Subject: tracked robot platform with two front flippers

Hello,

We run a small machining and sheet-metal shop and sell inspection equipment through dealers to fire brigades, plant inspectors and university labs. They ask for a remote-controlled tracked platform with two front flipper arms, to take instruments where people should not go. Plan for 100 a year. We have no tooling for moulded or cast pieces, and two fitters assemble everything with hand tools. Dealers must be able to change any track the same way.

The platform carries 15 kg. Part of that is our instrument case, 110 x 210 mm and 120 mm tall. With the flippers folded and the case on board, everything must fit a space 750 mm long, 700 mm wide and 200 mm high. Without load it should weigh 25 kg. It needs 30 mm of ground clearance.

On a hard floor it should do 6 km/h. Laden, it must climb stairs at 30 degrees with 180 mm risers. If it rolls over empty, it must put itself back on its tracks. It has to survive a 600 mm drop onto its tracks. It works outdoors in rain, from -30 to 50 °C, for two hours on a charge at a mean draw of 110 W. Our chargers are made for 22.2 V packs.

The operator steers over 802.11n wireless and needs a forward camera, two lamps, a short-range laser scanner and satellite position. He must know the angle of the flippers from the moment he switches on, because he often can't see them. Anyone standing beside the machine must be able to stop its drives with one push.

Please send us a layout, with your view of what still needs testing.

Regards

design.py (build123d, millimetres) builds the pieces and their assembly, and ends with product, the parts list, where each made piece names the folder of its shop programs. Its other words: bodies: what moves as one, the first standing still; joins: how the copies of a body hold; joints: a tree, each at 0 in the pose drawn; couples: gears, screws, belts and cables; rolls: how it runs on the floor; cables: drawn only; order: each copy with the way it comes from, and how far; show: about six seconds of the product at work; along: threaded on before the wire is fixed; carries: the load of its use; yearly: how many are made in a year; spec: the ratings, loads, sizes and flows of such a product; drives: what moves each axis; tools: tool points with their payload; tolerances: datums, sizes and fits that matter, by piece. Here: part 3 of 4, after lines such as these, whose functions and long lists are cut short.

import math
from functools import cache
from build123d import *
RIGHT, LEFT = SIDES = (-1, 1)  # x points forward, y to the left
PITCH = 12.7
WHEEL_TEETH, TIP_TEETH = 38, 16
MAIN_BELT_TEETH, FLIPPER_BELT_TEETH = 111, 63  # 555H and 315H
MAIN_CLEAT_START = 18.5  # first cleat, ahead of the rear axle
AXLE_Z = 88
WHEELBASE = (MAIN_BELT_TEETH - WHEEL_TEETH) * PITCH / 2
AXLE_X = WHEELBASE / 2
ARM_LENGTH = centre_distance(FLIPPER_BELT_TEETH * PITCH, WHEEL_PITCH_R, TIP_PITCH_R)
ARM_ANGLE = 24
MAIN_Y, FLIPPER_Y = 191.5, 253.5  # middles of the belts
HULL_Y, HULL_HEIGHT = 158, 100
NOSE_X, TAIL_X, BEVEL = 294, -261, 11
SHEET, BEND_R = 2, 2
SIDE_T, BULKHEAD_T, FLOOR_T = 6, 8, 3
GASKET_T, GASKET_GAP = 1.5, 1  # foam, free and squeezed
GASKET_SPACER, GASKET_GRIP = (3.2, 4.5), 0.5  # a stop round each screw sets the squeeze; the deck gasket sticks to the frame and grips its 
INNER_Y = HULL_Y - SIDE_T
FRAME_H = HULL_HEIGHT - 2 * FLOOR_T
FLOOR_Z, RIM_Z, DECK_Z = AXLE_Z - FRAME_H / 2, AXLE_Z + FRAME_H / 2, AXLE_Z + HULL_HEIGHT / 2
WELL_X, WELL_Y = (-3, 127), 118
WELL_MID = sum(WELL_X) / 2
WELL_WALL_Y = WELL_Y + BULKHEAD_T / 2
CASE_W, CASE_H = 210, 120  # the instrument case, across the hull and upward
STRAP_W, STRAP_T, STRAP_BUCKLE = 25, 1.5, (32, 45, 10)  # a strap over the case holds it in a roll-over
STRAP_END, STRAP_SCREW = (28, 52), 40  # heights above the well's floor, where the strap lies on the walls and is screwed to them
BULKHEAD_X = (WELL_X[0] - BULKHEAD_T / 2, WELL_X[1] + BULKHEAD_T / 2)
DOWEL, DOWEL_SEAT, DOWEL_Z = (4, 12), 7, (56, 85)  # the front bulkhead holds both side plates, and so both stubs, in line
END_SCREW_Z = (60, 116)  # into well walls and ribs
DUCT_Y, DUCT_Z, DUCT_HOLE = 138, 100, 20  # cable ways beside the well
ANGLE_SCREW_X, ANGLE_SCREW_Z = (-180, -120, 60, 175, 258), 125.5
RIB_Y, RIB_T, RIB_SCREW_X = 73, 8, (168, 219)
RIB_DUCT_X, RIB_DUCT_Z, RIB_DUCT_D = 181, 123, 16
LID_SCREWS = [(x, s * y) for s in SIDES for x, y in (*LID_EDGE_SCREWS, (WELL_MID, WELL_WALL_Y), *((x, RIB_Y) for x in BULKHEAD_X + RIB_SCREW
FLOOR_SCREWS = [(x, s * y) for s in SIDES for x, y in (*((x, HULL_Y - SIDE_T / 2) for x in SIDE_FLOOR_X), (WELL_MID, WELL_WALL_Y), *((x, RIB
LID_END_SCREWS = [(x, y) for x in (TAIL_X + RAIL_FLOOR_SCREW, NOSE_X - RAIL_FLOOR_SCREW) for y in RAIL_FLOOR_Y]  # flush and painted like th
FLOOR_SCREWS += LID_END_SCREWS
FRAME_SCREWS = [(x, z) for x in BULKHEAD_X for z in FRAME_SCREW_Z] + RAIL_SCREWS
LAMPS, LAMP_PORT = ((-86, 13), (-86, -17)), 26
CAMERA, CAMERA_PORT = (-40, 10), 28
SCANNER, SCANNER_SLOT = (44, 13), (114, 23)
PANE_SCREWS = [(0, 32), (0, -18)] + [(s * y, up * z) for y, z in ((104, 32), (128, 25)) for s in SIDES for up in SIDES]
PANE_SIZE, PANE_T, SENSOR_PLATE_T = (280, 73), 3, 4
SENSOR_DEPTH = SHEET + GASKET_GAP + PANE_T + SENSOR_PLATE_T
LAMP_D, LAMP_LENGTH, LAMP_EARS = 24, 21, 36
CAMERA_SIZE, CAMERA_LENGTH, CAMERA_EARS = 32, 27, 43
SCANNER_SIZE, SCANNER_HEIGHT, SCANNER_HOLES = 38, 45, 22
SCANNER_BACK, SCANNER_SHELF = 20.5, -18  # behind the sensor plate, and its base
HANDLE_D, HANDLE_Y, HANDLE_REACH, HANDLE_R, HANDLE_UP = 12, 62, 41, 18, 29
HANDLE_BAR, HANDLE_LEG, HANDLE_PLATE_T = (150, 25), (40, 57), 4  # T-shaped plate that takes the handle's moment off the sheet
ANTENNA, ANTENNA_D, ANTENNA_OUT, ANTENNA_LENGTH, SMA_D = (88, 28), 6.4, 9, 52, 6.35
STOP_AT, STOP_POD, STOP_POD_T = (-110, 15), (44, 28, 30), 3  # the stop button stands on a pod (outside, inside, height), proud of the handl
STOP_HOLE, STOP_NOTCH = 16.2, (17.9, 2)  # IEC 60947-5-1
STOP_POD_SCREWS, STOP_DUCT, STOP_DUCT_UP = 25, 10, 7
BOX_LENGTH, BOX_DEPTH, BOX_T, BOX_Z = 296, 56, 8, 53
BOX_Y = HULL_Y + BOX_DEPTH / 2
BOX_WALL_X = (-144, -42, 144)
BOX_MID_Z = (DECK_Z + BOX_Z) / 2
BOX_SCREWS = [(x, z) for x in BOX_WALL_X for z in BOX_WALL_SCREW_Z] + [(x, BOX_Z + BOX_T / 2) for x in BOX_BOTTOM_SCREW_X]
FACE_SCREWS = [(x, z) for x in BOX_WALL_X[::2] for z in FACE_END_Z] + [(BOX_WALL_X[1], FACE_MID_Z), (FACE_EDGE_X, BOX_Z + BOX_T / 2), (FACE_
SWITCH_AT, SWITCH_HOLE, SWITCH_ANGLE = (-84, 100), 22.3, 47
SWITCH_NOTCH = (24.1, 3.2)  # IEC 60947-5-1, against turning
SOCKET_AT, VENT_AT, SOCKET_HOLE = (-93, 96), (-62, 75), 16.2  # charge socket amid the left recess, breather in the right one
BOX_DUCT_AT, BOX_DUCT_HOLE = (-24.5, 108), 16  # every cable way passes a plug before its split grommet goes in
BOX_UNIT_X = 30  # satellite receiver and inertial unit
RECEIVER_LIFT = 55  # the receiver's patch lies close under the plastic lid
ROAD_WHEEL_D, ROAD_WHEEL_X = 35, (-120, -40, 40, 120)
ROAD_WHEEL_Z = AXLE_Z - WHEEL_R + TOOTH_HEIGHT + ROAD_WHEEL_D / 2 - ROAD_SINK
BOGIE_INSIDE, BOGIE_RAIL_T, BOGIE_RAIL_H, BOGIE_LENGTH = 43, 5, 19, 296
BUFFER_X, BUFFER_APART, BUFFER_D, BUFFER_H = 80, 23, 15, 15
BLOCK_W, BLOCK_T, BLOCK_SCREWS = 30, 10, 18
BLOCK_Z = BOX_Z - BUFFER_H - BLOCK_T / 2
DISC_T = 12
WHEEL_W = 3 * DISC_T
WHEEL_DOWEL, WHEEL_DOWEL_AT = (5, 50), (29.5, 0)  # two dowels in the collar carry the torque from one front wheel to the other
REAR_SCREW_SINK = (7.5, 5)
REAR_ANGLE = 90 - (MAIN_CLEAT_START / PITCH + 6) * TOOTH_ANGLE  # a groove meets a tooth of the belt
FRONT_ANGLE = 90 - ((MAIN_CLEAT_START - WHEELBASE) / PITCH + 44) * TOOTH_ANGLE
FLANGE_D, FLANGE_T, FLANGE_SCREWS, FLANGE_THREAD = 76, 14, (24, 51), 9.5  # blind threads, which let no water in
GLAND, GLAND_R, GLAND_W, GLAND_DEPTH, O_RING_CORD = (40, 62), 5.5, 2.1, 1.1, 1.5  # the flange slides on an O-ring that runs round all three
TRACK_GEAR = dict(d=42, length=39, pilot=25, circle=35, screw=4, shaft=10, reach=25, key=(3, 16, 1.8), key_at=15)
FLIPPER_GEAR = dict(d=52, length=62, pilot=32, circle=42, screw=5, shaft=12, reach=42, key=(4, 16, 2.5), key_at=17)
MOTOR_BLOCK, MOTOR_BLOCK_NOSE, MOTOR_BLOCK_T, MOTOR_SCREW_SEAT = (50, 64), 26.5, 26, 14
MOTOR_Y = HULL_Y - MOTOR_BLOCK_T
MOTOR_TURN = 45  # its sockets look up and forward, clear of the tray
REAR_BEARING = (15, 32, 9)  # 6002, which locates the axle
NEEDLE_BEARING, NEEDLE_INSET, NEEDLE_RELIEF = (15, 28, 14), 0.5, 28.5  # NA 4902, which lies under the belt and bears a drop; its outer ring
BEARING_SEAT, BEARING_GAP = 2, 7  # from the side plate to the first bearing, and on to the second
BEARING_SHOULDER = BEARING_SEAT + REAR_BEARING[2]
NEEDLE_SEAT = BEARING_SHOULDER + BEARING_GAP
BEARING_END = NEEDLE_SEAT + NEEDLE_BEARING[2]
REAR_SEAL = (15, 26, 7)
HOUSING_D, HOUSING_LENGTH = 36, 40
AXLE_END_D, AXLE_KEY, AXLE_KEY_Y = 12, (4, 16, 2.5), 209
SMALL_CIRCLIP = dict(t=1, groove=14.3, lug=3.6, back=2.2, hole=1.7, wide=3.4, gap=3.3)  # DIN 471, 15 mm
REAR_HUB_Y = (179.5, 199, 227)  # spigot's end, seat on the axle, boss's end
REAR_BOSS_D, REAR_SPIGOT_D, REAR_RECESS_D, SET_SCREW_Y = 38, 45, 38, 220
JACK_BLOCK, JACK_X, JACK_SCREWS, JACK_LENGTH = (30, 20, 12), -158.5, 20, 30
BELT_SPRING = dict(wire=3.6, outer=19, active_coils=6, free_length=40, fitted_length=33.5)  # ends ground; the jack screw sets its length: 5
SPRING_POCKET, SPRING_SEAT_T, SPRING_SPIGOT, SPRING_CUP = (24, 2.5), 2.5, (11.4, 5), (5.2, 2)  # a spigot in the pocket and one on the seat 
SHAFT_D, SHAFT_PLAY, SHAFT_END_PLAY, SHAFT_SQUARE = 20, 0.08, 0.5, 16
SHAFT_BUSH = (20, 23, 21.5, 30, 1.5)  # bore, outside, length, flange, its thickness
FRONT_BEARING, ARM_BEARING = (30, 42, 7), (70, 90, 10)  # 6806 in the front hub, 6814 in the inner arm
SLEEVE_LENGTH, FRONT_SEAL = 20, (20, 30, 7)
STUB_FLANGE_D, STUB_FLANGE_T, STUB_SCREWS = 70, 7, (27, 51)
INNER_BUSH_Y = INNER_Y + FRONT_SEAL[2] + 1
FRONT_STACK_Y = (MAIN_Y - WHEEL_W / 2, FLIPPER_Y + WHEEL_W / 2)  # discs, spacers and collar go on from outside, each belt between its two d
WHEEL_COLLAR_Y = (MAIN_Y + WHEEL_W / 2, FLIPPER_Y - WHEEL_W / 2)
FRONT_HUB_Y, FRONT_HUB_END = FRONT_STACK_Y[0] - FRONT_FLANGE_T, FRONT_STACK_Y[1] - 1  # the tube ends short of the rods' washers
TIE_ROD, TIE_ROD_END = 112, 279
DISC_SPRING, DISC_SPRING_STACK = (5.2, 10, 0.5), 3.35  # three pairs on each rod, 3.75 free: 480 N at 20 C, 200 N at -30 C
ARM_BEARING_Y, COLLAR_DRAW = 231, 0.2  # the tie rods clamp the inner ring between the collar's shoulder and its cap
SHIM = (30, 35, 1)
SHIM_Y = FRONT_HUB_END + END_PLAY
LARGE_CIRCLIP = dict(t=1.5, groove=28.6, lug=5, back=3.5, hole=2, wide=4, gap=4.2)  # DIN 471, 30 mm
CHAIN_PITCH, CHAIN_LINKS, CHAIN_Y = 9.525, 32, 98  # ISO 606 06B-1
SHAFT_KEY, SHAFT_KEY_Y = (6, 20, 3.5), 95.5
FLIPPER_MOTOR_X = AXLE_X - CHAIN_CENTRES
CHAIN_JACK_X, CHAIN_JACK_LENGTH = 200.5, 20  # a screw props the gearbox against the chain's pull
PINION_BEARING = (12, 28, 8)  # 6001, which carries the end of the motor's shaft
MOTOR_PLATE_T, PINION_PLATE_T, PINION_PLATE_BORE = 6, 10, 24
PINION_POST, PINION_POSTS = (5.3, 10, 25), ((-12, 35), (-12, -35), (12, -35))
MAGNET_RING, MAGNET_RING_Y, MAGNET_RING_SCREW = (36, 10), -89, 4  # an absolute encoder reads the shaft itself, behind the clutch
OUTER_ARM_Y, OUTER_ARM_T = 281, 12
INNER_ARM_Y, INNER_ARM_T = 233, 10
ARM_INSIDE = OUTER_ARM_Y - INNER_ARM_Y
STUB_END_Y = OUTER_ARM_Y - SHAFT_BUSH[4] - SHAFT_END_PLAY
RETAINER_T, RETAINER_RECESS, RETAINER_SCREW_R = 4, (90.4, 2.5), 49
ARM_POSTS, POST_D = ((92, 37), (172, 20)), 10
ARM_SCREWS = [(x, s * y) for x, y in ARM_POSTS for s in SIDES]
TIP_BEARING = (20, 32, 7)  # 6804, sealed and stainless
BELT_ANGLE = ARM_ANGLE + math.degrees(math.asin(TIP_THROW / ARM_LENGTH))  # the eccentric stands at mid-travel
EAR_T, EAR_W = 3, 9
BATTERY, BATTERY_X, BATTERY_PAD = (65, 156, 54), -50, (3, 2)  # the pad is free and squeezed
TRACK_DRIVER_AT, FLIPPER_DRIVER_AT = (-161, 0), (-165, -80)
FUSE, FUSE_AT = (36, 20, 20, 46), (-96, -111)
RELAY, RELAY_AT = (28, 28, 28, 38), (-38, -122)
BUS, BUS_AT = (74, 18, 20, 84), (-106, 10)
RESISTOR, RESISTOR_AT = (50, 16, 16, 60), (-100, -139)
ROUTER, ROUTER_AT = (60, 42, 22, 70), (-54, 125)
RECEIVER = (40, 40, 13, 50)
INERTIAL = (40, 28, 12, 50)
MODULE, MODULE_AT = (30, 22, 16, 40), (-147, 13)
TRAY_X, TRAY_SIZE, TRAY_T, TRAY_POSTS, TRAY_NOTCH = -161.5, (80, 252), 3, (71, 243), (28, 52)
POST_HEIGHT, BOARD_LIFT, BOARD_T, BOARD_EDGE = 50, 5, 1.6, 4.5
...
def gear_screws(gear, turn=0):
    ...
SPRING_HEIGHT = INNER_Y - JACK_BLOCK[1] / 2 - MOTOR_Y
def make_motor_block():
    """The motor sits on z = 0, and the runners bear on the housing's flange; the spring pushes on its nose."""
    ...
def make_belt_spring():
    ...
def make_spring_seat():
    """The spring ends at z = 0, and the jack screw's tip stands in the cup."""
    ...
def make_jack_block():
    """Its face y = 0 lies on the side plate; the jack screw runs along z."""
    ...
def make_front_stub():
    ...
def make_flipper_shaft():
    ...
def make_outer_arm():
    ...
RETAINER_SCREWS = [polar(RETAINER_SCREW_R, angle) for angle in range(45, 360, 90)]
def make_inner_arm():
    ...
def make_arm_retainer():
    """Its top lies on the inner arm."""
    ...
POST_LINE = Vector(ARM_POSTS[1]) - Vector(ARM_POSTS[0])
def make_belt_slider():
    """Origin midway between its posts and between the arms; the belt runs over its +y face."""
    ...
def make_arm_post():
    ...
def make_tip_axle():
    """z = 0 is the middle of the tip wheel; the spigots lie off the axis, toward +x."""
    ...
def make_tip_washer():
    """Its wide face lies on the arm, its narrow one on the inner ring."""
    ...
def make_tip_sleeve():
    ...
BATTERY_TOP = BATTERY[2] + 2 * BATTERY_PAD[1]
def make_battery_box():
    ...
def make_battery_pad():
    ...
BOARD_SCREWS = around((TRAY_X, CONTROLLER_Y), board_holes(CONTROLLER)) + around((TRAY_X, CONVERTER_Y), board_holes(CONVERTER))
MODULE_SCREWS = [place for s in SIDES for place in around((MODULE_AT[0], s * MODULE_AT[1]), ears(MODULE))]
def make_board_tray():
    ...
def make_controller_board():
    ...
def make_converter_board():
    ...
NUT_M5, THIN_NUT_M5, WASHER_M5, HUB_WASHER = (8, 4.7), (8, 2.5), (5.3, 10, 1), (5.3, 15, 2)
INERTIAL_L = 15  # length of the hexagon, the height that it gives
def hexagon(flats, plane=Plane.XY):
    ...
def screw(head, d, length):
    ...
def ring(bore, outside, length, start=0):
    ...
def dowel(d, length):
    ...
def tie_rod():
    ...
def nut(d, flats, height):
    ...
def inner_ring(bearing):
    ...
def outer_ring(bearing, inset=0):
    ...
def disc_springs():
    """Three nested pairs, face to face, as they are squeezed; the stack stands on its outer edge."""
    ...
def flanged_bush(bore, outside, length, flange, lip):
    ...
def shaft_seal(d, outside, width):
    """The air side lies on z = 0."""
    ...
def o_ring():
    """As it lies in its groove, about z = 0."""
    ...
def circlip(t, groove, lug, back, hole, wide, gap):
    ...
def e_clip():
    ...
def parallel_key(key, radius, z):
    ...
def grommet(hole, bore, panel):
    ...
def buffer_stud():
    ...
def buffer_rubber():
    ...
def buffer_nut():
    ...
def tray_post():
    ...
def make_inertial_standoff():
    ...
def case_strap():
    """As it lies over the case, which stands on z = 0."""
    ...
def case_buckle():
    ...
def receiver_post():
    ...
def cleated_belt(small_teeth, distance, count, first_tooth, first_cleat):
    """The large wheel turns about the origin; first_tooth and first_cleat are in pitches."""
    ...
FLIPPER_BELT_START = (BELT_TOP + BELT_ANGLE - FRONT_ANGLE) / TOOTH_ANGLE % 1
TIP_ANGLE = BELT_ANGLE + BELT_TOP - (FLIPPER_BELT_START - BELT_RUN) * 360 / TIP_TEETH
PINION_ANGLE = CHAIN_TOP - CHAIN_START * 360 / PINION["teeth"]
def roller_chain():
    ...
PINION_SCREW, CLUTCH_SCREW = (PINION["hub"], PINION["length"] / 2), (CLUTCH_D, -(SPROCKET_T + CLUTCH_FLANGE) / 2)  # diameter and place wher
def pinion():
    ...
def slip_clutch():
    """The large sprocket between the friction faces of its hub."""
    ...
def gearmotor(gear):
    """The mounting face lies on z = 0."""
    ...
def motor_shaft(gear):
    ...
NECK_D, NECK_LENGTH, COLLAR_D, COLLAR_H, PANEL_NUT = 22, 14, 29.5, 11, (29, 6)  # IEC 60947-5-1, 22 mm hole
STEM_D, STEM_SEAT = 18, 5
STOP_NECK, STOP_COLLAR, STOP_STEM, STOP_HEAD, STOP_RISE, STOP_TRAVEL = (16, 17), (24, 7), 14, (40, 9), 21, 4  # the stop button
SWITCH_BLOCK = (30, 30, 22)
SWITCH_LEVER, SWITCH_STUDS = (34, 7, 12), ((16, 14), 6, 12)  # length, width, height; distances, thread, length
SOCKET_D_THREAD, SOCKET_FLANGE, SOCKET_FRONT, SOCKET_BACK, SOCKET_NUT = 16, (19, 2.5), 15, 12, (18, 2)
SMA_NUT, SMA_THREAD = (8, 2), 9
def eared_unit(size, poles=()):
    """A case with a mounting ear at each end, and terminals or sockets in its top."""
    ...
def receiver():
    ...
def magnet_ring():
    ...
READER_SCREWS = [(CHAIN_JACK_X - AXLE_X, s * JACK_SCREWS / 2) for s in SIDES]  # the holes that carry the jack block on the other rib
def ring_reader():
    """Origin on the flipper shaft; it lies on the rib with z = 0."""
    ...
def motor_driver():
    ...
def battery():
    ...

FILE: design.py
def lamp():
    """Its ears lie against z = 0, the lens looks along +z."""
    back, lens = SENSOR_PLATE_T - LAMP_LENGTH, SENSOR_PLATE_T - 0.5
    with BuildPart() as body:
        revolve(half_section((0, lens), (8, lens), (10, lens - 3), (LAMP_D - 3, lens), (LAMP_D, lens), (LAMP_D, back, 1), (0, back)), Axis.Z)
        with BuildSketch():
            SlotCenterToCenter(LAMP_EARS, EAR_W)
        extrude(amount=-EAR_T)
        with Locations(*[(s * LAMP_EARS / 2, 0) for s in SIDES]):
            Hole(CLEAR[3] / 2)
    return body.part


def camera():
    lens = SENSOR_PLATE_T - 0.5
    with BuildPart() as body:
        Box(CAMERA_SIZE, CAMERA_SIZE, CAMERA_LENGTH, align=HANGING)
        fillet(body.edges().filter_by(Axis.Z), 3)
        revolve(half_section((0, 0), (CAMERA_PORT - 3, 0), (CAMERA_PORT - 3, lens), (CAMERA_PORT - 7, lens), (12, 1), (12, 2), (0, 2)), Axis.Z)
        with BuildSketch():
            SlotCenterToCenter(CAMERA_EARS, EAR_W, rotation=90)
        extrude(amount=-EAR_T)
        with Locations(*[(0, s * CAMERA_EARS / 2) for s in SIDES]):
            Hole(CLEAR[3] / 2)
    return body.part


SCANNER_FEET = around((SCANNER_BACK, 0), SCANNER_SCREWS)


def scanner():
    with BuildPart() as body:
        Cylinder(SCANNER_SIZE / 2 - 1, SCANNER_HEIGHT, align=ON_BASE)
        fillet(body.edges().sort_by(Axis.Z)[-1], 3)
        with BuildSketch():
            RectangleRounded(SCANNER_SIZE, SCANNER_SIZE, 3)
        extrude(amount=SCANNER_HEIGHT / 2 - 3)
        with Locations(*SCANNER_FEET):
            Cylinder(3 / 2, 6, align=ON_BASE, mode=Mode.SUBTRACT)
    return body.part


def antenna():
    """Its jack passes through the tail; the rod stands along y."""
    with BuildPart() as rod:
        Cylinder(SMA_D / 2, SMA_THREAD, align=HANGING)
        extrude(hexagon(SMA_NUT[0]), 4)
        Cylinder(ANTENNA_D / 2 - 0.5, ANTENNA_OUT, align=ON_BASE)
        with Locations(mouth((0, -ANTENNA_D / 2, ANTENNA_OUT), (0, 1, 0))):
            Cylinder(ANTENNA_D / 2, ANTENNA_LENGTH + ANTENNA_D / 2, align=ON_BASE)
        fillet(rod.edges().sort_by(Axis.Y)[-1], 2)
    return rod.part


def switch_body():
    """The collar seats on the panel at z = 0."""
    with BuildPart() as body:
        revolve(half_section((0, STEM_SEAT), (STEM_D + 0.3, STEM_SEAT), (STEM_D + 0.3, COLLAR_H), (COLLAR_D, COLLAR_H, 1), (COLLAR_D, 0), (NECK_D, 0), (NECK_D, -NECK_LENGTH), (0, -NECK_LENGTH)), Axis.Z)
        Box(SWITCH_NOTCH[0] - SWITCH_HOLE / 2 - 0.3, SWITCH_NOTCH[1] - 0.3, SIDE_T / 2, align=(Align.MIN, Align.CENTER, Align.MAX))
    return body.part


def switch_nut():
    with BuildPart() as part:
        Cylinder(PANEL_NUT[0] / 2, PANEL_NUT[1], align=ON_BASE)
        with PolarLocations(PANEL_NUT[0] / 2, 12):
            Hole(1.5)
        Hole(NECK_D / 2)
    return part.part


def switch_lever():
    with BuildPart() as lever:
        with Locations((0, 0, STEM_SEAT)):
            Cylinder(STEM_D / 2, COLLAR_H + 3 - STEM_SEAT, align=ON_BASE)
        with BuildSketch(Plane.XY.offset(COLLAR_H + 3)):
            SlotOverall(*SWITCH_LEVER[:2])
        extrude(amount=SWITCH_LEVER[2])
        fillet(lever.faces().sort_by(Axis.Z)[-1].edges(), 1.5)
    return lever.part


def switch_contacts():
    apart, d, length = SWITCH_STUDS
    with BuildPart() as block:
        with Locations((0, 0, -NECK_LENGTH)):
            Box(*SWITCH_BLOCK, align=HANGING)
        fillet(block.edges().filter_by(Axis.Z), 4)
        with Locations(*[(x, y, -NECK_LENGTH - SWITCH_BLOCK[2]) for x, y in corners(*apart)]):
            Cylinder(d / 2, length, align=HANGING)
    return block.part

def stop_body():
    """The collar seats on the pod at z = 0; the contact lies in the neck."""
    (neck, length), (collar, height), bore = STOP_NECK, STOP_COLLAR, STOP_STEM + 0.3
    floor = height - 1 - STOP_TRAVEL
    with BuildPart() as body:
        revolve(half_section((0, floor), (bore, floor), (bore, height), (collar, height, 1), (collar, 0), (neck, 0), (neck, -length, LEAD_IN), (0, -length)), Axis.Z)
        Box(STOP_NOTCH[0] - STOP_HOLE / 2 - 0.3, STOP_NOTCH[1] - 0.3, STOP_POD_T / 2, align=(Align.MIN, Align.CENTER, Align.MAX))
    return body.part


def stop_head():
    (d, height), stem = STOP_HEAD, STOP_COLLAR[1] - 1
    with BuildPart() as head:
        revolve(half_section((0, stem), (STOP_STEM, stem), (STOP_STEM, STOP_RISE - height), (d, STOP_RISE - height, 1), (d, STOP_RISE), (0, STOP_RISE)), Axis.Z)
        fillet(head.edges().sort_by(Axis.Z)[-1], height / 2)
    return head.part


def charge_socket():
    """The flange lies behind the panel, on z = 0."""
    flange, thick = SOCKET_FLANGE
    with BuildPart() as shell:
        revolve(half_section((0, 5), (13, 5), (13, SOCKET_FRONT), (SOCKET_D_THREAD, SOCKET_FRONT, 0.4), (SOCKET_D_THREAD, 0), (flange, 0), (flange, -thick),
                             (SOCKET_D_THREAD, -thick), (SOCKET_D_THREAD, -SOCKET_BACK), (0, -SOCKET_BACK)), Axis.Z)
        Cylinder(6, SOCKET_FRONT - 1, align=ON_BASE)
        with Locations(*[(s * 3, 0, SOCKET_FRONT) for s in SIDES]):  # sleeves, so that no live pin is bare
            Hole(1.2, depth=9)
    return shell.part


def breather():
    flange, thick = SOCKET_FLANGE
    with BuildPart() as plug:
        revolve(half_section((0, SOCKET_FRONT - 3), (SOCKET_D_THREAD, SOCKET_FRONT - 3, 1), (SOCKET_D_THREAD, 0), (flange, 0), (flange, -thick), (8, -thick), (8, 8), (0, 8)), Axis.Z)
    return plug.part


FUSE_POLES = [(-12, 0), (12, -5), (12, 5), (0, 5), (0, -5)]  # battery, 40 A, 3 A, two-pole plug behind the 5 A fuse, minus
RELAY_POLES = [(-8, 9), (8, 9), (-2, -6), (9, -9)]  # normally open, common, coil, normally closed
RESISTOR_POLES = [(-18, 0), (18, 0)]
BUS_POLES = [(x, 0) for x in range(-32, 33, 8)]  # six minus, three plus
ROUTER_POLES = [(x, -18) for x in (-24, -12, 0, 12)] + [(14, 13)]  # supply, two modules, antenna, camera
MODULE_POLES = [(x, 0) for x in (-9, 0, 9)]  # serial port, supply, network
INERTIAL_POLES = [(-10, 0)]


# ---------------------------------------------------------------- where the copies stand

UP, DOWN, AHEAD, ASTERN = (0, 0, 1), (0, 0, -1), (1, 0, 0), (-1, 0, 0)
TIP_X, TIP_Z = around((AXLE_X, AXLE_Z), [polar(ARM_LENGTH, BELT_ANGLE)])[0]


def placed(origin, x_dir, z_dir):
    return Plane(origin, x_dir, z_dir).location


def axial(x, y, z=AXLE_Z, way=1, angle=0):
    """The piece's z axis points along way * y, its x axis rises from the horizontal by the angle."""
    along, up = polar(1, angle)
    return placed((x, y, z), (along, 0, up), (0, way, 0))


def outward(x, y, z=AXLE_Z, angle=0):
    return [axial(x, s * y, z, s, angle) for s in SIDES]


def inward(x, y, z=AXLE_Z, angle=0):
    return [axial(x, s * y, z, -s, angle) for s in SIDES]


def upright(x, y, z=AXLE_Z, angle=0):
    return [axial(x, s * y, z, RIGHT, angle) for s in SIDES]


def at_each(places, *spots):
    """Spots, as points or locations, in the frame of each place."""
    return [place * (spot if isinstance(spot, Location) else Pos(*spot)) for place in places for spot in spots]


def on_sides(y, spots, facing=1):
    return [axial(x, s * y, z, facing * s) for s in SIDES for x, z in spots]


def standing(z, spots, way=UP):
    return [mouth((x, y, z), way) for x, y in spots]


def behind(z, spots):
    return [mouth((x, y, z), DOWN) for x, y in spots]


NOSE, TAIL = placed((NOSE_X, 0, AXLE_Z), (0, 1, 0), AHEAD), placed((TAIL_X, 0, AXLE_Z), (0, -1, 0), ASTERN)
SHELF = Pos(NOSE_X - SENSOR_DEPTH, SCANNER[0], AXLE_Z + SCANNER_SHELF)
RIB_INSIDE, FLIPPER_MOTOR_Y = RIB_Y - RIB_T / 2, RIB_Y + RIB_T / 2
FLIPPER_MOTOR, FLIPPER_SHAFT = axial(FLIPPER_MOTOR_X, FLIPPER_MOTOR_Y), axial(AXLE_X, 0, angle=ARM_ANGLE)
PINION_AT, SPROCKET_AT = axial(FLIPPER_MOTOR_X, CHAIN_Y, way=RIGHT, angle=PINION_ANGLE), axial(AXLE_X, CHAIN_Y, angle=ARM_ANGLE)
SWITCH, STOP_BASE = axial(SWITCH_AT[0], -HULL_Y, SWITCH_AT[1], RIGHT), TAIL * Pos(*STOP_SPOT)
STOP = STOP_BASE * Pos(0, 0, STOP_POD[2])
REAR_AXLES, MOTOR_BLOCKS, REAR_MOTORS = (outward(-AXLE_X, y, angle=angle) for y, angle in ((HULL_Y, REAR_ANGLE), (MOTOR_Y, 0), (MOTOR_Y, MOTOR_TURN)))
REAR_OUTER_DISCS, REAR_INNER_DISCS = outward(-AXLE_X, MAIN_Y + DISC_T / 2, angle=REAR_ANGLE), inward(-AXLE_X, MAIN_Y - DISC_T / 2, angle=REAR_ANGLE)
REAR_BEARINGS, NEEDLE_BEARINGS = (at_each(REAR_AXLES, (0, 0, z)) for z in (BEARING_SEAT, NEEDLE_SEAT))
FRONT_HUBS, FRONT_STACK_ENDS = (outward(AXLE_X, y, angle=FRONT_ANGLE) for y in (FRONT_HUB_Y, FRONT_STACK_Y[1]))
FRONT_BEARINGS = at_each(FRONT_HUBS, (0, 0, 0), (0, 0, FRONT_HUB_LENGTH - FRONT_BEARING[2]))
ARM_BEARINGS = inward(AXLE_X, ARM_BEARING_Y)
WHEEL_MIDDLE = (WHEEL_COLLAR_Y[0] + ARM_BEARING_Y) / 2
PINION_PLATE_AT = axial(FLIPPER_MOTOR_X, FLIPPER_MOTOR_Y + MOTOR_PLATE_T + PINION_POST[2] + PINION_PLATE_T, way=RIGHT)
PINION_BEARING_AT = at_each([PINION_PLATE_AT], (0, 0, PINION_PLATE_T - PINION_BEARING[2]))
MAGNET_RING_AT, READER_AT = axial(AXLE_X, MAGNET_RING_Y, angle=ARM_ANGLE), axial(AXLE_X, -FLIPPER_MOTOR_Y, way=RIGHT)
OUTER_ARMS, INNER_ARMS = outward(AXLE_X, OUTER_ARM_Y, angle=ARM_ANGLE), inward(AXLE_X, INNER_ARM_Y, angle=ARM_ANGLE)
RETAINERS = outward(AXLE_X, INNER_ARM_Y - INNER_ARM_T - RETAINER_T, angle=ARM_ANGLE)
SLIDER_MIDDLE, SLIDER_LEAN = Vector(ARM_POSTS[0]) + POST_LINE / 2, POST_LINE.get_angle(Vector(AHEAD))
SLIDERS = [Pos(SLIDER_MIDDLE.X, s * SLIDER_MIDDLE.Y, -ARM_INSIDE / 2) * Rot(0, 0, 90 - s * (90 + SLIDER_LEAN)) for s in SIDES]
TIP_BEARINGS = at_each(outward(TIP_X, FLIPPER_Y, TIP_Z), (0, 0, -WHEEL_W / 2), (0, 0, WHEEL_W / 2 - TIP_BEARING[2]))
BUFFER_PLACES = behind(BOX_Z, [(x, s * y) for s in SIDES for x, y in BUFFERS])
ROAD_AXLES = [(x, ROAD_WHEEL_Z) for x in ROAD_WHEEL_X]
BOGIE_Y = [MAIN_Y + s * (BOGIE_INSIDE / 2 + BOGIE_RAIL_T) for s in SIDES]
JACK_Y, SPRING_X = MOTOR_Y + SPRING_HEIGHT, MOTOR_BLOCK_NOSE - SPRING_POCKET[1] - AXLE_X
BELT_SPRINGS = [mouth((SPRING_X, s * JACK_Y, AXLE_Z), AHEAD) for s in SIDES]
SPRING_SEATS = at_each(BELT_SPRINGS, (0, 0, BELT_SPRING["fitted_length"]))
JACKS = [placed((x, s * y, AXLE_Z), (0, 0, s), AHEAD) for x, y, s in ((JACK_X, INNER_Y, RIGHT), (JACK_X, INNER_Y, LEFT), (CHAIN_JACK_X, RIB_INSIDE, LEFT))]
CHAIN_JACK_Y = RIB_INSIDE - JACK_BLOCK[1] / 2
BOX_FLOOR_Z = BOX_Z + BOX_T


def on_shaft(z, shaft_d, length):
    """The place of a hub's set screw, with its tip on the shaft."""
    return mouth((0, -shaft_d / 2 - length, z), (0, -1, 0))


PLACES = {
    # hull
    "Floor": [Pos(0, 0, FLOOR_Z - FLOOR_T)],
    "Right side plate": upright(0, HULL_Y - SIDE_T / 2)[:1],
    "Left side plate": upright(0, HULL_Y - SIDE_T / 2)[1:],
    "Frame dowel": on_sides(INNER_Y - DOWEL_SEAT, DOWELS),
    "Rear bulkhead": [placed((BULKHEAD_X[0], 0, AXLE_Z), (0, 1, 0), AHEAD)],
    "Front bulkhead": [placed((BULKHEAD_X[1], 0, AXLE_Z), (0, 1, 0), AHEAD)],
    "Well wall": upright(WELL_MID, WELL_WALL_Y),
    "Case strap": [Pos(WELL_MID, 0, FLOOR_Z)],
    "Case strap buckle": [Pos(WELL_MID, 0, FLOOR_Z + CASE_H + STRAP_T)],
    "Case strap screw": on_sides(WELL_Y - STRAP_T, [(WELL_MID, FLOOR_Z + STRAP_SCREW)], -1),
    "Corner rail": [placed((x, 0, AXLE_Z + up * FRAME_H / 2), (0, -end * up, 0), (0, 0, up)) for end, x in zip(SIDES, (TAIL_X, NOSE_X)) for up in SIDES],
    "Right lid rail": [Pos(0, -INNER_Y, RIM_Z)],
    "Left lid rail": [Pos(0, INNER_Y, RIM_Z)],
    "Front rib": upright(AXLE_X, RIB_Y),
    "Deck gasket": [Pos(0, 0, RIM_Z)],
    "Rear lid": [Pos(0, 0, DECK_Z - SHEET)],
    "Front lid": [Pos(0, 0, DECK_Z - SHEET)],
    "Frame screw": on_sides(HULL_Y, FRAME_SCREWS),
    "Well screw": [mouth((x + end * BULKHEAD_T / 2, s * WELL_WALL_Y, z), (end, 0, 0)) for end, x in zip(SIDES, BULKHEAD_X) for s in SIDES for z in END_SCREW_Z],
    "Rib screw": [mouth((WELL_X[1], s * RIB_Y, z), ASTERN) for s in SIDES for z in END_SCREW_Z],
    "Floor screw": standing(FLOOR_Z - FLOOR_T, FLOOR_SCREWS, DOWN),
    "Rib floor screw": standing(FLOOR_Z - FLOOR_T, RIB_FLOOR_SCREWS, DOWN),
    "Lid rail screw": on_sides(HULL_Y, [(x, ANGLE_SCREW_Z) for x in ANGLE_SCREW_X]),
    "Lid screw": standing(DECK_Z, LID_SCREWS),
    "Lid end screw": standing(DECK_Z, LID_END_SCREWS),
    "Lid spacer": standing(RIM_Z, LID_SCREWS + LID_END_SCREWS),
    "Duct grommet": [mouth((x, s * DUCT_Y, DUCT_Z), AHEAD) for x in BULKHEAD_X for s in SIDES],
    "Rib grommet": outward(RIB_DUCT_X, RIB_Y, RIB_DUCT_Z),
    "Box grommet": outward(BOX_DUCT_AT[0], HULL_Y - SIDE_T / 2, BOX_DUCT_AT[1]),
    # nose and tail
    "Nose cover": [NOSE],
    "Window gasket": at_each([NOSE], (0, 0, -SHEET - GASKET_GAP)),
    "Nose window": at_each([NOSE], (0, 0, SENSOR_PLATE_T - SENSOR_DEPTH)),
    "Sensor plate": at_each([NOSE], (0, 0, -SENSOR_DEPTH)),
    "Window screw": at_each([NOSE], *PANE_SCREWS),
    "Window spacer": at_each([NOSE], *[(*place, SENSOR_PLATE_T - SENSOR_DEPTH) for place in PANE_SCREWS]),
    "Headlamp": at_each([NOSE], *[(*place, -SENSOR_DEPTH) for place in LAMPS]),
    "Camera": at_each([NOSE], (*CAMERA, -SENSOR_DEPTH)),
    "Sensor screw": at_each([NOSE], *behind(-SENSOR_DEPTH - EAR_T, SENSOR_SCREWS)),
    "Scanner bracket": [SHELF],
    "Bracket screw": at_each([NOSE], *behind(-SENSOR_DEPTH - SHEET, BRACKET_SCREWS)),
    "Laser scanner": at_each([SHELF], (-SCANNER_BACK, 0)),
    "Scanner screw": at_each([SHELF], *behind(-SHEET, SCANNER_SCREWS)),
    "Tail cover": [TAIL],
    "Handle": at_each([TAIL], (0, HANDLE_UP)),
    "Handle plate": at_each([TAIL], (0, 0, -SHEET - HANDLE_PLATE_T)),
    "Handle screw, thread lock": at_each([TAIL], *behind(-SHEET - HANDLE_PLATE_T, [(s * HANDLE_Y, HANDLE_UP) for s in SIDES])),
    "Antenna": at_each([TAIL], (-ANTENNA[0], ANTENNA[1])),
    "Antenna nut": at_each([TAIL], *behind(-SHEET, [(-ANTENNA[0], ANTENNA[1])])),
    "Stop pod": [STOP_BASE],
    "Stop pod screw": at_each([TAIL], *behind(-SHEET, STOP_SCREWS)),
    "Tail grommet": at_each([TAIL], (*STOP_DUCT_SPOT, -SHEET / 2)),
    "Cover screw, thread lock": at_each([TAIL, NOSE], *BEVEL_SCREWS),
    # side boxes
    "Box bottom": [placed((0, s * BOX_Y, BOX_Z + BOX_T / 2), AHEAD, (0, 0, s)) for s in SIDES],
    "Box lid": [placed((0, s * BOX_Y, DECK_Z - BOX_T / 2), AHEAD, (0, 0, s)) for s in SIDES],
    "Box wall": [placed((x, s * BOX_Y, BOX_MID_Z), (0, s, 0), (s, 0, 0)) for s in SIDES for x in BOX_WALL_X],
    "Box face": upright(0, HULL_Y + BOX_DEPTH + SHEET / 2, BOX_MID_Z),
    "Box screw": on_sides(INNER_Y, BOX_SCREWS, -1),
    "Box lid screw": standing(DECK_Z, [(x, s * BOX_Y) for s in SIDES for x in BOX_WALL_X]),
    "Box face screw, thread lock": on_sides(HULL_Y + BOX_DEPTH + SHEET, FACE_SCREWS),
    # bogies
    "Buffer stud": BUFFER_PLACES, "Buffer rubber": BUFFER_PLACES, "Buffer nut": BUFFER_PLACES,
    "Bogie guide": behind(BOX_Z, [(x, s * y) for s in SIDES for x, y in GUIDES]),
    "Bogie block": [placed((end * BUFFER_X, s * MAIN_Y, BLOCK_Z), (end, 0, 0), UP) for s in SIDES for end in SIDES],
    "Buffer screw": at_each(BUFFER_PLACES, (0, 0, BUFFER_H + BLOCK_T)),
    "Bogie rail": upright(0, BOGIE_Y[0] + BOGIE_RAIL_T / 2, ROAD_WHEEL_Z) + upright(0, BOGIE_Y[1] - BOGIE_RAIL_T / 2, ROAD_WHEEL_Z),
    "Inner bogie screw": on_sides(BOGIE_Y[0], BOGIE_SCREWS, -1),
    "Outer bogie screw": on_sides(BOGIE_Y[1], BOGIE_SCREWS),
    "Road wheel": on_sides(MAIN_Y, ROAD_AXLES),
    "Road wheel pin": on_sides(BOGIE_Y[1], ROAD_AXLES),
    "Road wheel clip": on_sides(BOGIE_Y[1] - PIN_GRIP, ROAD_AXLES, -1),
    # track drives
    "Track gearmotor": REAR_MOTORS,
    "Track motor shaft": outward(-AXLE_X, MOTOR_Y, angle=REAR_ANGLE),
    "Motor block": MOTOR_BLOCKS,
    "Track motor screw": at_each(REAR_MOTORS, *[(x, y, MOTOR_SCREW_SEAT) for x, y in gear_screws(TRACK_GEAR)]),
    "Bearing housing": outward(-AXLE_X, HULL_Y),
    "Housing O-ring": outward(-AXLE_X, HULL_Y - GLAND_DEPTH / 2),
    "Pilot sleeve": outward(-AXLE_X, HULL_Y),
    "Housing washer": at_each(MOTOR_BLOCKS, *behind(0, corners(*FLANGE_SCREWS))),
    "Housing screw": at_each(MOTOR_BLOCKS, *behind(-WASHER_M5[2], corners(*FLANGE_SCREWS))),
    "Jack block": JACKS,
    "Jack block screw": [jack * mouth((s * JACK_SCREWS / 2, -plate, 0), (0, -1, 0)) for jack, plate in zip(JACKS, (SIDE_T, SIDE_T, RIB_T)) for s in SIDES],
    "Belt spring": BELT_SPRINGS,
    "Spring seat": SPRING_SEATS,
    "Jack screw": at_each(SPRING_SEATS, (0, 0, SPRING_SEAT_T - SPRING_CUP[1] + JACK_LENGTH)),
    "Jack nut": at_each(JACKS, (0, JACK_BLOCK[1] / 2, JACK_BLOCK[2] / 2)),
    "Rear axle": REAR_AXLES,
    "Rear bearing inner": REAR_BEARINGS, "Rear bearing outer": REAR_BEARINGS,
    "Needle bearing inner": NEEDLE_BEARINGS, "Needle bearing outer": NEEDLE_BEARINGS,
    "Bearing spacer": at_each(REAR_AXLES, (0, 0, BEARING_SHOULDER)),
    "Axle circlip": at_each(REAR_AXLES, (0, 0, BEARING_END)),
    "Axle seal": inward(-AXLE_X, HULL_Y + HOUSING_LENGTH),
    "Axle key": REAR_AXLES,
    "Rear hub": REAR_AXLES,
    "Rear outer disc": REAR_OUTER_DISCS,
    "Rear inner disc": REAR_INNER_DISCS,
    "Rear disc screw, thread lock": at_each(REAR_OUTER_DISCS + REAR_INNER_DISCS, *[(x, y, DISC_T - REAR_SCREW_SINK[1]) for x, y in BOLTS]),
    "Hub set screw": at_each(REAR_AXLES, mouth((AXLE_END_D / 2 - SLIP / 2 + 12, 0, SET_SCREW_Y - HULL_Y), AHEAD)),
    "Hub washer": outward(-AXLE_X, REAR_HUB_Y[2]),
    "Hub screw, thread lock": outward(-AXLE_X, REAR_HUB_Y[2] + HUB_WASHER[2]),
    "Main track": upright(-AXLE_X, MAIN_Y),
    # front wheels
    "Front stub": outward(AXLE_X, HULL_Y),
    "Stub screw": at_each(inward(AXLE_X, INNER_Y), *corners(*STUB_SCREWS)),
    "Shaft seal": inward(AXLE_X, INNER_Y + FRONT_SEAL[2]),
    "Inner shaft bush": outward(AXLE_X, INNER_BUSH_Y),
    "Outer shaft bush": outward(AXLE_X, STUB_END_Y),
    "Front hub": FRONT_HUBS,
    "Front bearing inner": FRONT_BEARINGS, "Front bearing outer": FRONT_BEARINGS,
    "Wheel collar": outward(AXLE_X, WHEEL_COLLAR_Y[0], angle=FRONT_ANGLE),
    "Wheel dowel": [place for way in (inward, outward) for place in at_each(way(AXLE_X, WHEEL_MIDDLE, angle=FRONT_ANGLE), (*WHEEL_DOWEL_AT, LEAD_IN))],
    "Collar cap": upright(AXLE_X, ARM_BEARING_Y + COLLAR_CAP_T / 2, angle=FRONT_ANGLE),
    "Arm bearing inner": ARM_BEARINGS, "Arm bearing outer": ARM_BEARINGS,
    "Front disc": [place for y in (MAIN_Y, FLIPPER_Y) for s in SIDES for place in upright(AXLE_X, y + s * DISC_T, angle=FRONT_ANGLE)],
    "Wheel spacer": upright(AXLE_X, MAIN_Y, angle=FRONT_ANGLE) + upright(AXLE_X, FLIPPER_Y, angle=FRONT_ANGLE),
    "Tie rod": at_each(outward(AXLE_X, TIE_ROD_END, angle=FRONT_ANGLE), *BOLTS),
    "Tie rod washer": at_each(FRONT_STACK_ENDS, *BOLTS),
    "Tie rod spring": at_each(FRONT_STACK_ENDS, *[(x, y, WASHER_M5[2]) for x, y in BOLTS]),
    "Tie rod nut": at_each(FRONT_STACK_ENDS, *[(x, y, WASHER_M5[2] + DISC_SPRING_STACK) for x, y in BOLTS]),
    "Wheel shim": outward(AXLE_X, SHIM_Y),
    "Wheel circlip": outward(AXLE_X, SHIM_Y + SHIM[2]),
    # flipper drive
    "Flipper gearmotor": [FLIPPER_MOTOR],
    "Flipper motor shaft": [axial(FLIPPER_MOTOR_X, FLIPPER_MOTOR_Y, angle=PINION_ANGLE)],
    "Motor plate": [axial(FLIPPER_MOTOR_X, FLIPPER_MOTOR_Y + MOTOR_PLATE_T, way=RIGHT)],
    "Flipper motor screw": at_each([FLIPPER_MOTOR], *[(x, y, MOTOR_PLATE_T) for x, y in gear_screws(FLIPPER_GEAR)]),
    "Chain jack screw": [mouth((FLIPPER_MOTOR_X + FLIPPER_GEAR["d"] / 2 + CHAIN_JACK_LENGTH, CHAIN_JACK_Y, AXLE_Z), AHEAD)],
    "Small sprocket": [PINION_AT],
    "Small sprocket screw": [PINION_AT * on_shaft(PINION_SCREW[1], FLIPPER_GEAR["shaft"], 4)],
    "Pinion plate": [PINION_PLATE_AT],
    "Pinion bearing inner": PINION_BEARING_AT, "Pinion bearing outer": PINION_BEARING_AT,
    "Pinion post": at_each([PINION_PLATE_AT], *[(x, y, PINION_PLATE_T) for x, y in PINION_POSTS]),
    "Pinion plate washer": at_each([PINION_PLATE_AT], *behind(0, PINION_POSTS)),
    "Pinion plate screw": at_each([PINION_PLATE_AT], *behind(-WASHER_M5[2], PINION_POSTS)),
    "Large sprocket": [SPROCKET_AT],
    "Large sprocket screw": [SPROCKET_AT * on_shaft(CLUTCH_SCREW[1], SHAFT_D - SHAFT_PLAY, 16)],
    "Chain": [axial(FLIPPER_MOTOR_X, CHAIN_Y, way=RIGHT)],
    "Flipper shaft": [FLIPPER_SHAFT],
    "Shaft key": [FLIPPER_SHAFT],
    "Magnet ring": [MAGNET_RING_AT],
    "Magnet ring screw": [MAGNET_RING_AT * on_shaft(MAGNET_RING[1] / 2, SHAFT_D - SHAFT_PLAY, 6)],
    "Angle sensor": [READER_AT],
    "Angle sensor screw": at_each([READER_AT], *behind(-RIB_T, READER_SCREWS)),
    # flippers
    "Outer arm": OUTER_ARMS,
    "Inner arm": INNER_ARMS,
    "Arm retainer": RETAINERS,
    "Retainer screw": at_each(RETAINERS, *behind(0, RETAINER_SCREWS)),
    "Belt slider": at_each(OUTER_ARMS, *SLIDERS),
    "Arm post": at_each(OUTER_ARMS, *[(x, y, -ARM_INSIDE / 2) for x, y in ARM_SCREWS]),
    "Outer arm screw": at_each(OUTER_ARMS, *[(x, y, OUTER_ARM_T) for x, y in ARM_SCREWS]),
    "Inner arm screw": at_each(INNER_ARMS, *[(x, y, INNER_ARM_T) for x, y in ARM_SCREWS]),
    "Pivot screw": at_each(OUTER_ARMS, (0, 0, OUTER_ARM_T)),
    "Tip axle": outward(TIP_X, FLIPPER_Y, TIP_Z, ARM_ANGLE - 90),
    "Tip washer": outward(TIP_X, INNER_ARM_Y, TIP_Z),
    "Tip sleeve": outward(TIP_X, FLIPPER_Y, TIP_Z),
    "Outer tip screw": at_each(OUTER_ARMS, (ARM_LENGTH, 0, OUTER_ARM_T)),
    "Inner tip screw": at_each(INNER_ARMS, (ARM_LENGTH, 0, INNER_ARM_T)),
    "Tip bearing inner": TIP_BEARINGS, "Tip bearing outer": TIP_BEARINGS,
    "Tip wheel": outward(TIP_X, FLIPPER_Y, TIP_Z, TIP_ANGLE),
    "Flipper track": upright(AXLE_X, FLIPPER_Y, angle=BELT_ANGLE),
    # electrics
    "Battery": [Pos(BATTERY_X, 0, FLOOR_Z + BATTERY_PAD[1])],
    "Battery pad": [Pos(BATTERY_X, 0, FLOOR_Z + z) for z in (0, BATTERY_TOP - BATTERY_PAD[0])],
    "Battery box": [Pos(BATTERY_X, 0, FLOOR_Z)],
    "Battery box screw": standing(FLOOR_Z + SHEET, BATTERY_BOX_SCREWS),
    "Motor driver": [Pos(*place, FLOOR_Z) for place in (TRACK_DRIVER_AT, FLIPPER_DRIVER_AT)],
    "Fuse block": [Pos(*FUSE_AT, FLOOR_Z)],
    "Power relay": [Pos(*RELAY_AT, FLOOR_Z)],
    "Braking resistor": [Pos(*RESISTOR_AT, FLOOR_Z)],
    "Distribution block": [Pos(*BUS_AT, FLOOR_Z) * Rot(0, 0, 90)],
    "Wireless router": [Pos(*ROUTER_AT, FLOOR_Z)],
    "Unit screw": standing(FLOOR_Z + EAR_T, UNIT_SCREWS),
    "Tray post": standing(FLOOR_Z, TRAY_SCREWS),
    "Tray post screw": standing(FLOOR_Z - FLOOR_T, TRAY_SCREWS, DOWN),
    "Board tray": [Pos(TRAY_X, 0, TRAY_Z)],
    "Tray screw": standing(TRAY_Z + TRAY_T, TRAY_SCREWS),
    "Board standoff": standing(TRAY_Z + TRAY_T, BOARD_SCREWS),
    "Controller board": [Pos(TRAY_X, CONTROLLER_Y, BOARD_Z)],
    "Converter board": [Pos(TRAY_X, CONVERTER_Y, BOARD_Z)],
    "Board screw": standing(BOARD_Z + BOARD_T, BOARD_SCREWS),
    "Network module": [Pos(MODULE_AT[0], s * MODULE_AT[1], TRAY_Z + TRAY_T) for s in SIDES],
    "Module screw": standing(TRAY_Z + TRAY_T + EAR_T, MODULE_SCREWS),
    "Inertial post": standing(BOX_FLOOR_Z, around((BOX_UNIT_X, -BOX_Y), ears(INERTIAL))),
    "Inertial unit": [Pos(BOX_UNIT_X, -BOX_Y, BOX_FLOOR_Z + INERTIAL_L)],
    "Receiver post": standing(BOX_FLOOR_Z, around((BOX_UNIT_X, BOX_Y), ears(RECEIVER))),
    "Satellite receiver": [Pos(BOX_UNIT_X, BOX_Y, BOX_FLOOR_Z + RECEIVER_LIFT)],

    "Box unit screw": at_each([Pos(BOX_UNIT_X, s * BOX_Y, BOX_FLOOR_Z + lift + EAR_T) for s, lift in zip(SIDES, (INERTIAL_L, RECEIVER_LIFT))], *ears(RECEIVER)),
    "Main switch body": [SWITCH], "Main switch contacts": [SWITCH], "Main switch nut": at_each([SWITCH], *behind(-SIDE_T, [(0, 0)])),
    "Main switch lever": [SWITCH * Rot(0, 0, SWITCH_ANGLE)],
    "Stop button body": [STOP], "Stop button nut": at_each([STOP], *behind(-STOP_POD_T, [(0, 0)])),
    "Stop button head": [STOP],
    "Charge socket": [axial(SOCKET_AT[0], INNER_Y, SOCKET_AT[1], LEFT)],
    "Breather vent": [axial(VENT_AT[0], -INNER_Y, VENT_AT[1], RIGHT)],
    "Panel nut": [axial(x, s * HULL_Y, z, s) for s, (x, z) in zip(SIDES, (VENT_AT, SOCKET_AT))],
}


def fitted(name, piece):
    return [place * piece for place in PLACES[name]]


if __name__ == "__main__":
    assembly = Compound(children=[
        *fitted("Floor", make_floor()),  # Floor
        *fitted("Right side plate", make_right_side_plate()),  # Right side plate
        *fitted("Left side plate", make_left_side_plate()),  # Left side plate
        *fitted("Frame dowel", dowel(*DOWEL)),  # Frame dowel
        *fitted("Rear bulkhead", make_rear_bulkhead()),  # Rear bulkhead
        *fitted("Front bulkhead", make_front_bulkhead()),  # Front bulkhead
        *fitted("Well wall", make_well_wall()),  # Well wall
        *fitted("Case strap", case_strap()),  # Case strap
        *fitted("Case strap buckle", case_buckle()),  # Case strap buckle
        *fitted("Case strap screw", screw("button", 5, 10)),  # Case strap screw
        *fitted("Corner rail", make_corner_rail()),  # Corner rail
        *fitted("Right lid rail", make_right_lid_rail()),  # Right lid rail
        *fitted("Left lid rail", make_left_lid_rail()),  # Left lid rail
        *fitted("Front rib", make_front_rib()),  # Front rib
        *fitted("Deck gasket", make_deck_gasket()),  # Deck gasket
        *fitted("Rear lid", make_rear_lid()),  # Rear lid
        *fitted("Front lid", make_front_lid()),  # Front lid
        *fitted("Frame screw", screw("button", 4, 16)),  # Frame screw
        *fitted("Well screw", screw("button", 3, 16)),  # Well screw
        *fitted("Rib screw", screw("button", 4, 16)),  # Rib screw
        *fitted("Floor screw", screw("sunk", 3, 10)),  # Floor screw
        *fitted("Rib floor screw", screw("sunk", 3, 10)),  # Rib floor screw
        *fitted("Lid rail screw", screw("button", 3, 10)),  # Lid rail screw
        *fitted("Lid screw", screw("button", 3, 8)),  # Lid screw
        *fitted("Lid end screw", screw("sunk", 3, 10)),  # Lid end screw
        *fitted("Lid spacer", ring(*GASKET_SPACER, GASKET_GAP)),  # Lid spacer
        *fitted("Duct grommet", grommet(DUCT_HOLE, 16, BULKHEAD_T)),  # Duct grommet
        *fitted("Rib grommet", grommet(RIB_DUCT_D, 12, RIB_T)),  # Rib grommet
        *fitted("Box grommet", grommet(BOX_DUCT_HOLE, 3, SIDE_T)),  # Box grommet
        *fitted("Nose cover", make_nose_cover()),  # Nose cover
        *fitted("Window gasket", make_window_gasket()),  # Window gasket
        *fitted("Nose window", make_nose_window()),  # Nose window
        *fitted("Sensor plate", make_sensor_plate()),  # Sensor plate
        *fitted("Window screw", screw("button", 3, 10)),  # Window screw
        *fitted("Window spacer", ring(*GASKET_SPACER, GASKET_GAP + PANE_T)),  # Window spacer
        *fitted("Headlamp", lamp()),  # Headlamp
        *fitted("Camera", camera()),  # Camera
        *fitted("Sensor screw", screw("button", 3, 6)),  # Sensor screw
        *fitted("Scanner bracket", make_scanner_bracket()),  # Scanner bracket
        *fitted("Bracket screw", screw("button", 3, 5)),  # Bracket screw
        *fitted("Laser scanner", scanner()),  # Laser scanner
        *fitted("Scanner screw", screw("button", 3, 6)),  # Scanner screw
        *fitted("Tail cover", make_tail_cover()),  # Tail cover
        *fitted("Handle", make_handle()),  # Handle
        *fitted("Handle plate", make_handle_plate()),  # Handle plate
        *fitted("Handle screw, thread lock", screw("button", 5, 16)),  # Handle screw, thread lock
        *fitted("Antenna", antenna()),  # Antenna
        *fitted("Antenna nut", nut(SMA_D, *SMA_NUT)),  # Antenna nut
        *fitted("Stop pod", make_stop_pod()),  # Stop pod
        *fitted("Stop pod screw", screw("button", 3, 8)),  # Stop pod screw
        *fitted("Tail grommet", grommet(STOP_DUCT, 7, SHEET)),  # Tail grommet
        *fitted("Cover screw, thread lock", screw("button", 3, 8)),  # Cover screw, thread lock
        *fitted("Box bottom", make_box_bottom()),  # Box bottom
        *fitted("Box lid", make_box_lid()),  # Box lid
        *fitted("Box wall", make_box_wall()),  # Box wall
        *fitted("Box face", make_box_face()),  # Box face
        *fitted("Box screw", screw("button", 4, 16)),  # Box screw
        *fitted("Box lid screw", screw("button", 3, 16)),  # Box lid screw
        *fitted("Box face screw, thread lock", screw("button", 3, 8)),  # Box face screw, thread lock
        *fitted("Buffer stud", buffer_stud()),  # Buffer stud
        *fitted("Buffer rubber", buffer_rubber()),  # Buffer rubber
        *fitted("Buffer nut", buffer_nut()),  # Buffer nut
        *fitted("Bogie guide", make_bogie_guide()),  # Bogie guide
        *fitted("Bogie block", make_bogie_block()),  # Bogie block
        *fitted("Buffer screw", screw("cap", 4, 14)),  # Buffer screw
        *fitted("Bogie rail", make_bogie_rail()),  # Bogie rail
        *fitted("Inner bogie screw", screw("button", 3, 12)),  # Inner bogie screw
        *fitted("Outer bogie screw", screw("button", 3, 12)),  # Outer bogie screw
        *fitted("Road wheel", make_road_wheel()),  # Road wheel
        *fitted("Road wheel pin", make_road_wheel_pin()),  # Road wheel pin
        *fitted("Road wheel clip", e_clip()),  # Road wheel clip
        *fitted("Track gearmotor", gearmotor(TRACK_GEAR)),  # Track gearmotor
        *fitted("Track motor shaft", motor_shaft(TRACK_GEAR)),  # Track motor shaft
        *fitted("Motor block", make_motor_block()),  # Motor block
        *fitted("Track motor screw", screw("cap", 4, 20)),  # Track motor screw
        *fitted("Bearing housing", make_bearing_housing()),  # Bearing housing
        *fitted("Housing O-ring", o_ring()),  # Housing O-ring
        *fitted("Pilot sleeve", make_pilot_sleeve()),  # Pilot sleeve
        *fitted("Housing washer", ring(*WASHER_M5)),  # Housing washer
        *fitted("Housing screw", screw("hex", 5, 35)),  # Housing screw
        *fitted("Jack block", make_jack_block()),  # Jack block
        *fitted("Jack block screw", screw("button", 4, 16)),  # Jack block screw
        *fitted("Belt spring", make_belt_spring()),  # Belt spring
        *fitted("Spring seat", make_spring_seat()),  # Spring seat
        *fitted("Jack screw", screw("button", 5, JACK_LENGTH)),  # Jack screw
        *fitted("Jack nut", nut(5, *NUT_M5)),  # Jack nut
        *fitted("Rear axle", make_rear_axle()),  # Rear axle
        *fitted("Rear bearing inner", inner_ring(REAR_BEARING)),  # Rear bearing inner
        *fitted("Rear bearing outer", outer_ring(REAR_BEARING)),  # Rear bearing outer
        *fitted("Bearing spacer", make_bearing_spacer()),  # Bearing spacer
        *fitted("Needle bearing inner", inner_ring(NEEDLE_BEARING)),  # Needle bearing inner
        *fitted("Needle bearing outer", outer_ring(NEEDLE_BEARING, NEEDLE_INSET)),  # Needle bearing outer
        *fitted("Axle circlip", circlip(**SMALL_CIRCLIP)),  # Axle circlip
        *fitted("Axle seal", shaft_seal(*REAR_SEAL)),  # Axle seal
        *fitted("Axle key", parallel_key(AXLE_KEY, AXLE_END_D / 2, AXLE_KEY_Y - HULL_Y)),  # Axle key
        *fitted("Rear hub", make_rear_hub()),  # Rear hub
        *fitted("Rear outer disc", make_rear_outer_disc()),  # Rear outer disc
        *fitted("Rear inner disc", make_rear_inner_disc()),  # Rear inner disc
        *fitted("Rear disc screw, thread lock", screw("cap", 4, 12)),  # Rear disc screw, thread lock
        *fitted("Hub set screw", screw("set", 5, 12)),  # Hub set screw
        *fitted("Hub washer", ring(*HUB_WASHER)),  # Hub washer
        *fitted("Hub screw, thread lock", screw("button", 5, 10)),  # Hub screw, thread lock
        *fitted("Main track", cleated_belt(WHEEL_TEETH, WHEELBASE, MAIN_BELT_TEETH, MAIN_CLEAT_START / PITCH, MAIN_CLEAT_START / PITCH)),  # Main track
        *fitted("Front stub", make_front_stub()),  # Front stub
        *fitted("Stub screw", screw("button", 5, 12)),  # Stub screw
        *fitted("Shaft seal", shaft_seal(*FRONT_SEAL)),  # Shaft seal
        *fitted("Inner shaft bush", ring(*SHAFT_BUSH[:2], SLEEVE_LENGTH)),  # Inner shaft bush
        *fitted("Outer shaft bush", flanged_bush(*SHAFT_BUSH)),  # Outer shaft bush
        *fitted("Front hub", make_front_hub()),  # Front hub
        *fitted("Front bearing inner", inner_ring(FRONT_BEARING)),  # Front bearing inner
        *fitted("Front bearing outer", outer_ring(FRONT_BEARING)),  # Front bearing outer
        *fitted("Wheel collar", make_wheel_collar()),  # Wheel collar
        *fitted("Wheel dowel", dowel(*WHEEL_DOWEL)),  # Wheel dowel
        *fitted("Collar cap", make_collar_cap()),  # Collar cap
        *fitted("Arm bearing inner", inner_ring(ARM_BEARING)),  # Arm bearing inner
        *fitted("Arm bearing outer", outer_ring(ARM_BEARING)),  # Arm bearing outer
        *fitted("Front disc", make_front_disc()),  # Front disc
        *fitted("Wheel spacer", make_wheel_spacer()),  # Wheel spacer
        *fitted("Tie rod", tie_rod()),  # Tie rod
        *fitted("Tie rod washer", ring(*WASHER_M5)),  # Tie rod washer
        *fitted("Tie rod spring", disc_springs()),  # Tie rod spring
        *fitted("Tie rod nut", nut(5, *THIN_NUT_M5)),  # Tie rod nut
        *fitted("Wheel shim", ring(*SHIM)),  # Wheel shim
        *fitted("Wheel circlip", circlip(**LARGE_CIRCLIP)),  # Wheel circlip
        *fitted("Flipper gearmotor", gearmotor(FLIPPER_GEAR)),  # Flipper gearmotor
        *fitted("Flipper motor shaft", motor_shaft(FLIPPER_GEAR)),  # Flipper motor shaft
        *fitted("Motor plate", make_motor_plate()),  # Motor plate
        *fitted("Flipper motor screw", screw("button", 5, 12)),  # Flipper motor screw
        *fitted("Chain jack screw", screw("hex", 5, CHAIN_JACK_LENGTH)),  # Chain jack screw
        *fitted("Small sprocket", pinion()),  # Small sprocket
        *fitted("Small sprocket screw", screw("set", 4, 4)),  # Small sprocket screw
        *fitted("Pinion plate", make_pinion_plate()),  # Pinion plate
        *fitted("Pinion bearing inner", inner_ring(PINION_BEARING)),  # Pinion bearing inner
        *fitted("Pinion bearing outer", outer_ring(PINION_BEARING)),  # Pinion bearing outer
        *fitted("Pinion post", ring(*PINION_POST)),  # Pinion post
        *fitted("Pinion plate washer", ring(*WASHER_M5)),  # Pinion plate washer
        *fitted("Pinion plate screw", screw("hex", 5, 50)),  # Pinion plate screw
        *fitted("Large sprocket", slip_clutch()),  # Large sprocket
        *fitted("Large sprocket screw", screw("set", 5, 16)),  # Large sprocket screw
        *fitted("Chain", roller_chain()),  # Chain
        *fitted("Flipper shaft", make_flipper_shaft()),  # Flipper shaft
        *fitted("Shaft key", parallel_key(SHAFT_KEY, SHAFT_D / 2, SHAFT_KEY_Y)),  # Shaft key
        *fitted("Magnet ring", magnet_ring()),  # Magnet ring
        *fitted("Magnet ring screw", screw("set", MAGNET_RING_SCREW, 6)),  # Magnet ring screw
        *fitted("Angle sensor", ring_reader()),  # Angle sensor
        *fitted("Angle sensor screw", screw("button", 4, 16)),  # Angle sensor screw
        *fitted("Outer arm", make_outer_arm()),  # Outer arm
        *fitted("Inner arm", make_inner_arm()),  # Inner arm
        *fitted("Arm retainer", make_arm_retainer()),  # Arm retainer
        *fitted("Retainer screw", screw("button", 3, 10)),  # Retainer screw
        *fitted("Belt slider", make_belt_slider()),  # Belt slider
        *fitted("Arm post", make_arm_post()),  # Arm post
        *fitted("Outer arm screw", screw("sunk", 3, 20)),  # Outer arm screw
        *fitted("Inner arm screw", screw("sunk", 3, 20)),  # Inner arm screw
        *fitted("Pivot screw", screw("button", 8, 20)),  # Pivot screw
        *fitted("Tip axle", make_tip_axle()),  # Tip axle
        *fitted("Tip washer", make_tip_washer()),  # Tip washer
        *fitted("Tip sleeve", make_tip_sleeve()),  # Tip sleeve
        *fitted("Outer tip screw", screw("sunk", 8, 20)),  # Outer tip screw
        *fitted("Inner tip screw", screw("sunk", 8, 20)),  # Inner tip screw
        *fitted("Tip bearing inner", inner_ring(TIP_BEARING)),  # Tip bearing inner
        *fitted("Tip bearing outer", outer_ring(TIP_BEARING)),  # Tip bearing outer
        *fitted("Tip wheel", make_tip_wheel()),  # Tip wheel
        *fitted("Flipper track", cleated_belt(TIP_TEETH, ARM_LENGTH, FLIPPER_BELT_TEETH, FLIPPER_BELT_START, FLIPPER_BELT_START + 0.5)),  # Flipper track
        *fitted("Battery", battery()),  # Battery
        *fitted("Battery pad", make_battery_pad()),  # Battery pad
        *fitted("Battery box", make_battery_box()),  # Battery box
        *fitted("Battery box screw", screw("button", 3, 5)),  # Battery box screw
        *fitted("Motor driver", motor_driver()),  # Motor driver
        *fitted("Fuse block", eared_unit(FUSE, FUSE_POLES)),  # Fuse block
        *fitted("Power relay", eared_unit(RELAY, RELAY_POLES)),  # Power relay
        *fitted("Braking resistor", eared_unit(RESISTOR, RESISTOR_POLES)),  # Braking resistor
        *fitted("Distribution block", eared_unit(BUS, BUS_POLES)),  # Distribution block
        *fitted("Wireless router", eared_unit(ROUTER, ROUTER_POLES)),  # Wireless router
        *fitted("Unit screw", screw("button", 3, 6)),  # Unit screw
        *fitted("Tray post", tray_post()),  # Tray post
        *fitted("Tray post screw", screw("sunk", 3, 10)),  # Tray post screw
        *fitted("Board tray", make_board_tray()),  # Board tray
        *fitted("Tray screw", screw("button", 3, 8)),  # Tray screw
        *fitted("Board standoff", ring(*BOARD_SPACER, BOARD_LIFT)),  # Board standoff
        *fitted("Controller board", make_controller_board()),  # Controller board
        *fitted("Converter board", make_converter_board()),  # Converter board
        *fitted("Board screw", screw("button", 3, 10)),  # Board screw
        *fitted("Network module", eared_unit(MODULE, MODULE_POLES)),  # Network module
        *fitted("Module screw", screw("button", 3, 6)),  # Module screw
        *fitted("Inertial unit", eared_unit(INERTIAL, INERTIAL_POLES)),  # Inertial unit
        *fitted("Inertial post", make_inertial_standoff()),  # Inertial post
        *fitted("Receiver post", receiver_post()),  # Receiver post
        *fitted("Satellite receiver", receiver()),  # Satellite receiver
        *fitted("Box unit screw", screw("button", 3, 8)),  # Box unit screw
        *fitted("Main switch body", switch_body()),  # Main switch body
        *fitted("Main switch lever", switch_lever()),  # Main switch lever
        *fitted("Main switch nut", switch_nut()),  # Main switch nut
        *fitted("Main switch contacts", switch_contacts()),  # Main switch contacts
        *fitted("Stop button body", stop_body()),  # Stop button body
        *fitted("Stop button head", stop_head()),  # Stop button head
        *fitted("Stop button nut", nut(STOP_NECK[0], *SOCKET_NUT)),  # Stop button nut
        *fitted("Charge socket", charge_socket()),  # Charge socket
        *fitted("Breather vent", breather()),  # Breather vent
        *fitted("Panel nut", nut(SOCKET_D_THREAD, *SOCKET_NUT)),  # Panel nut
    ])
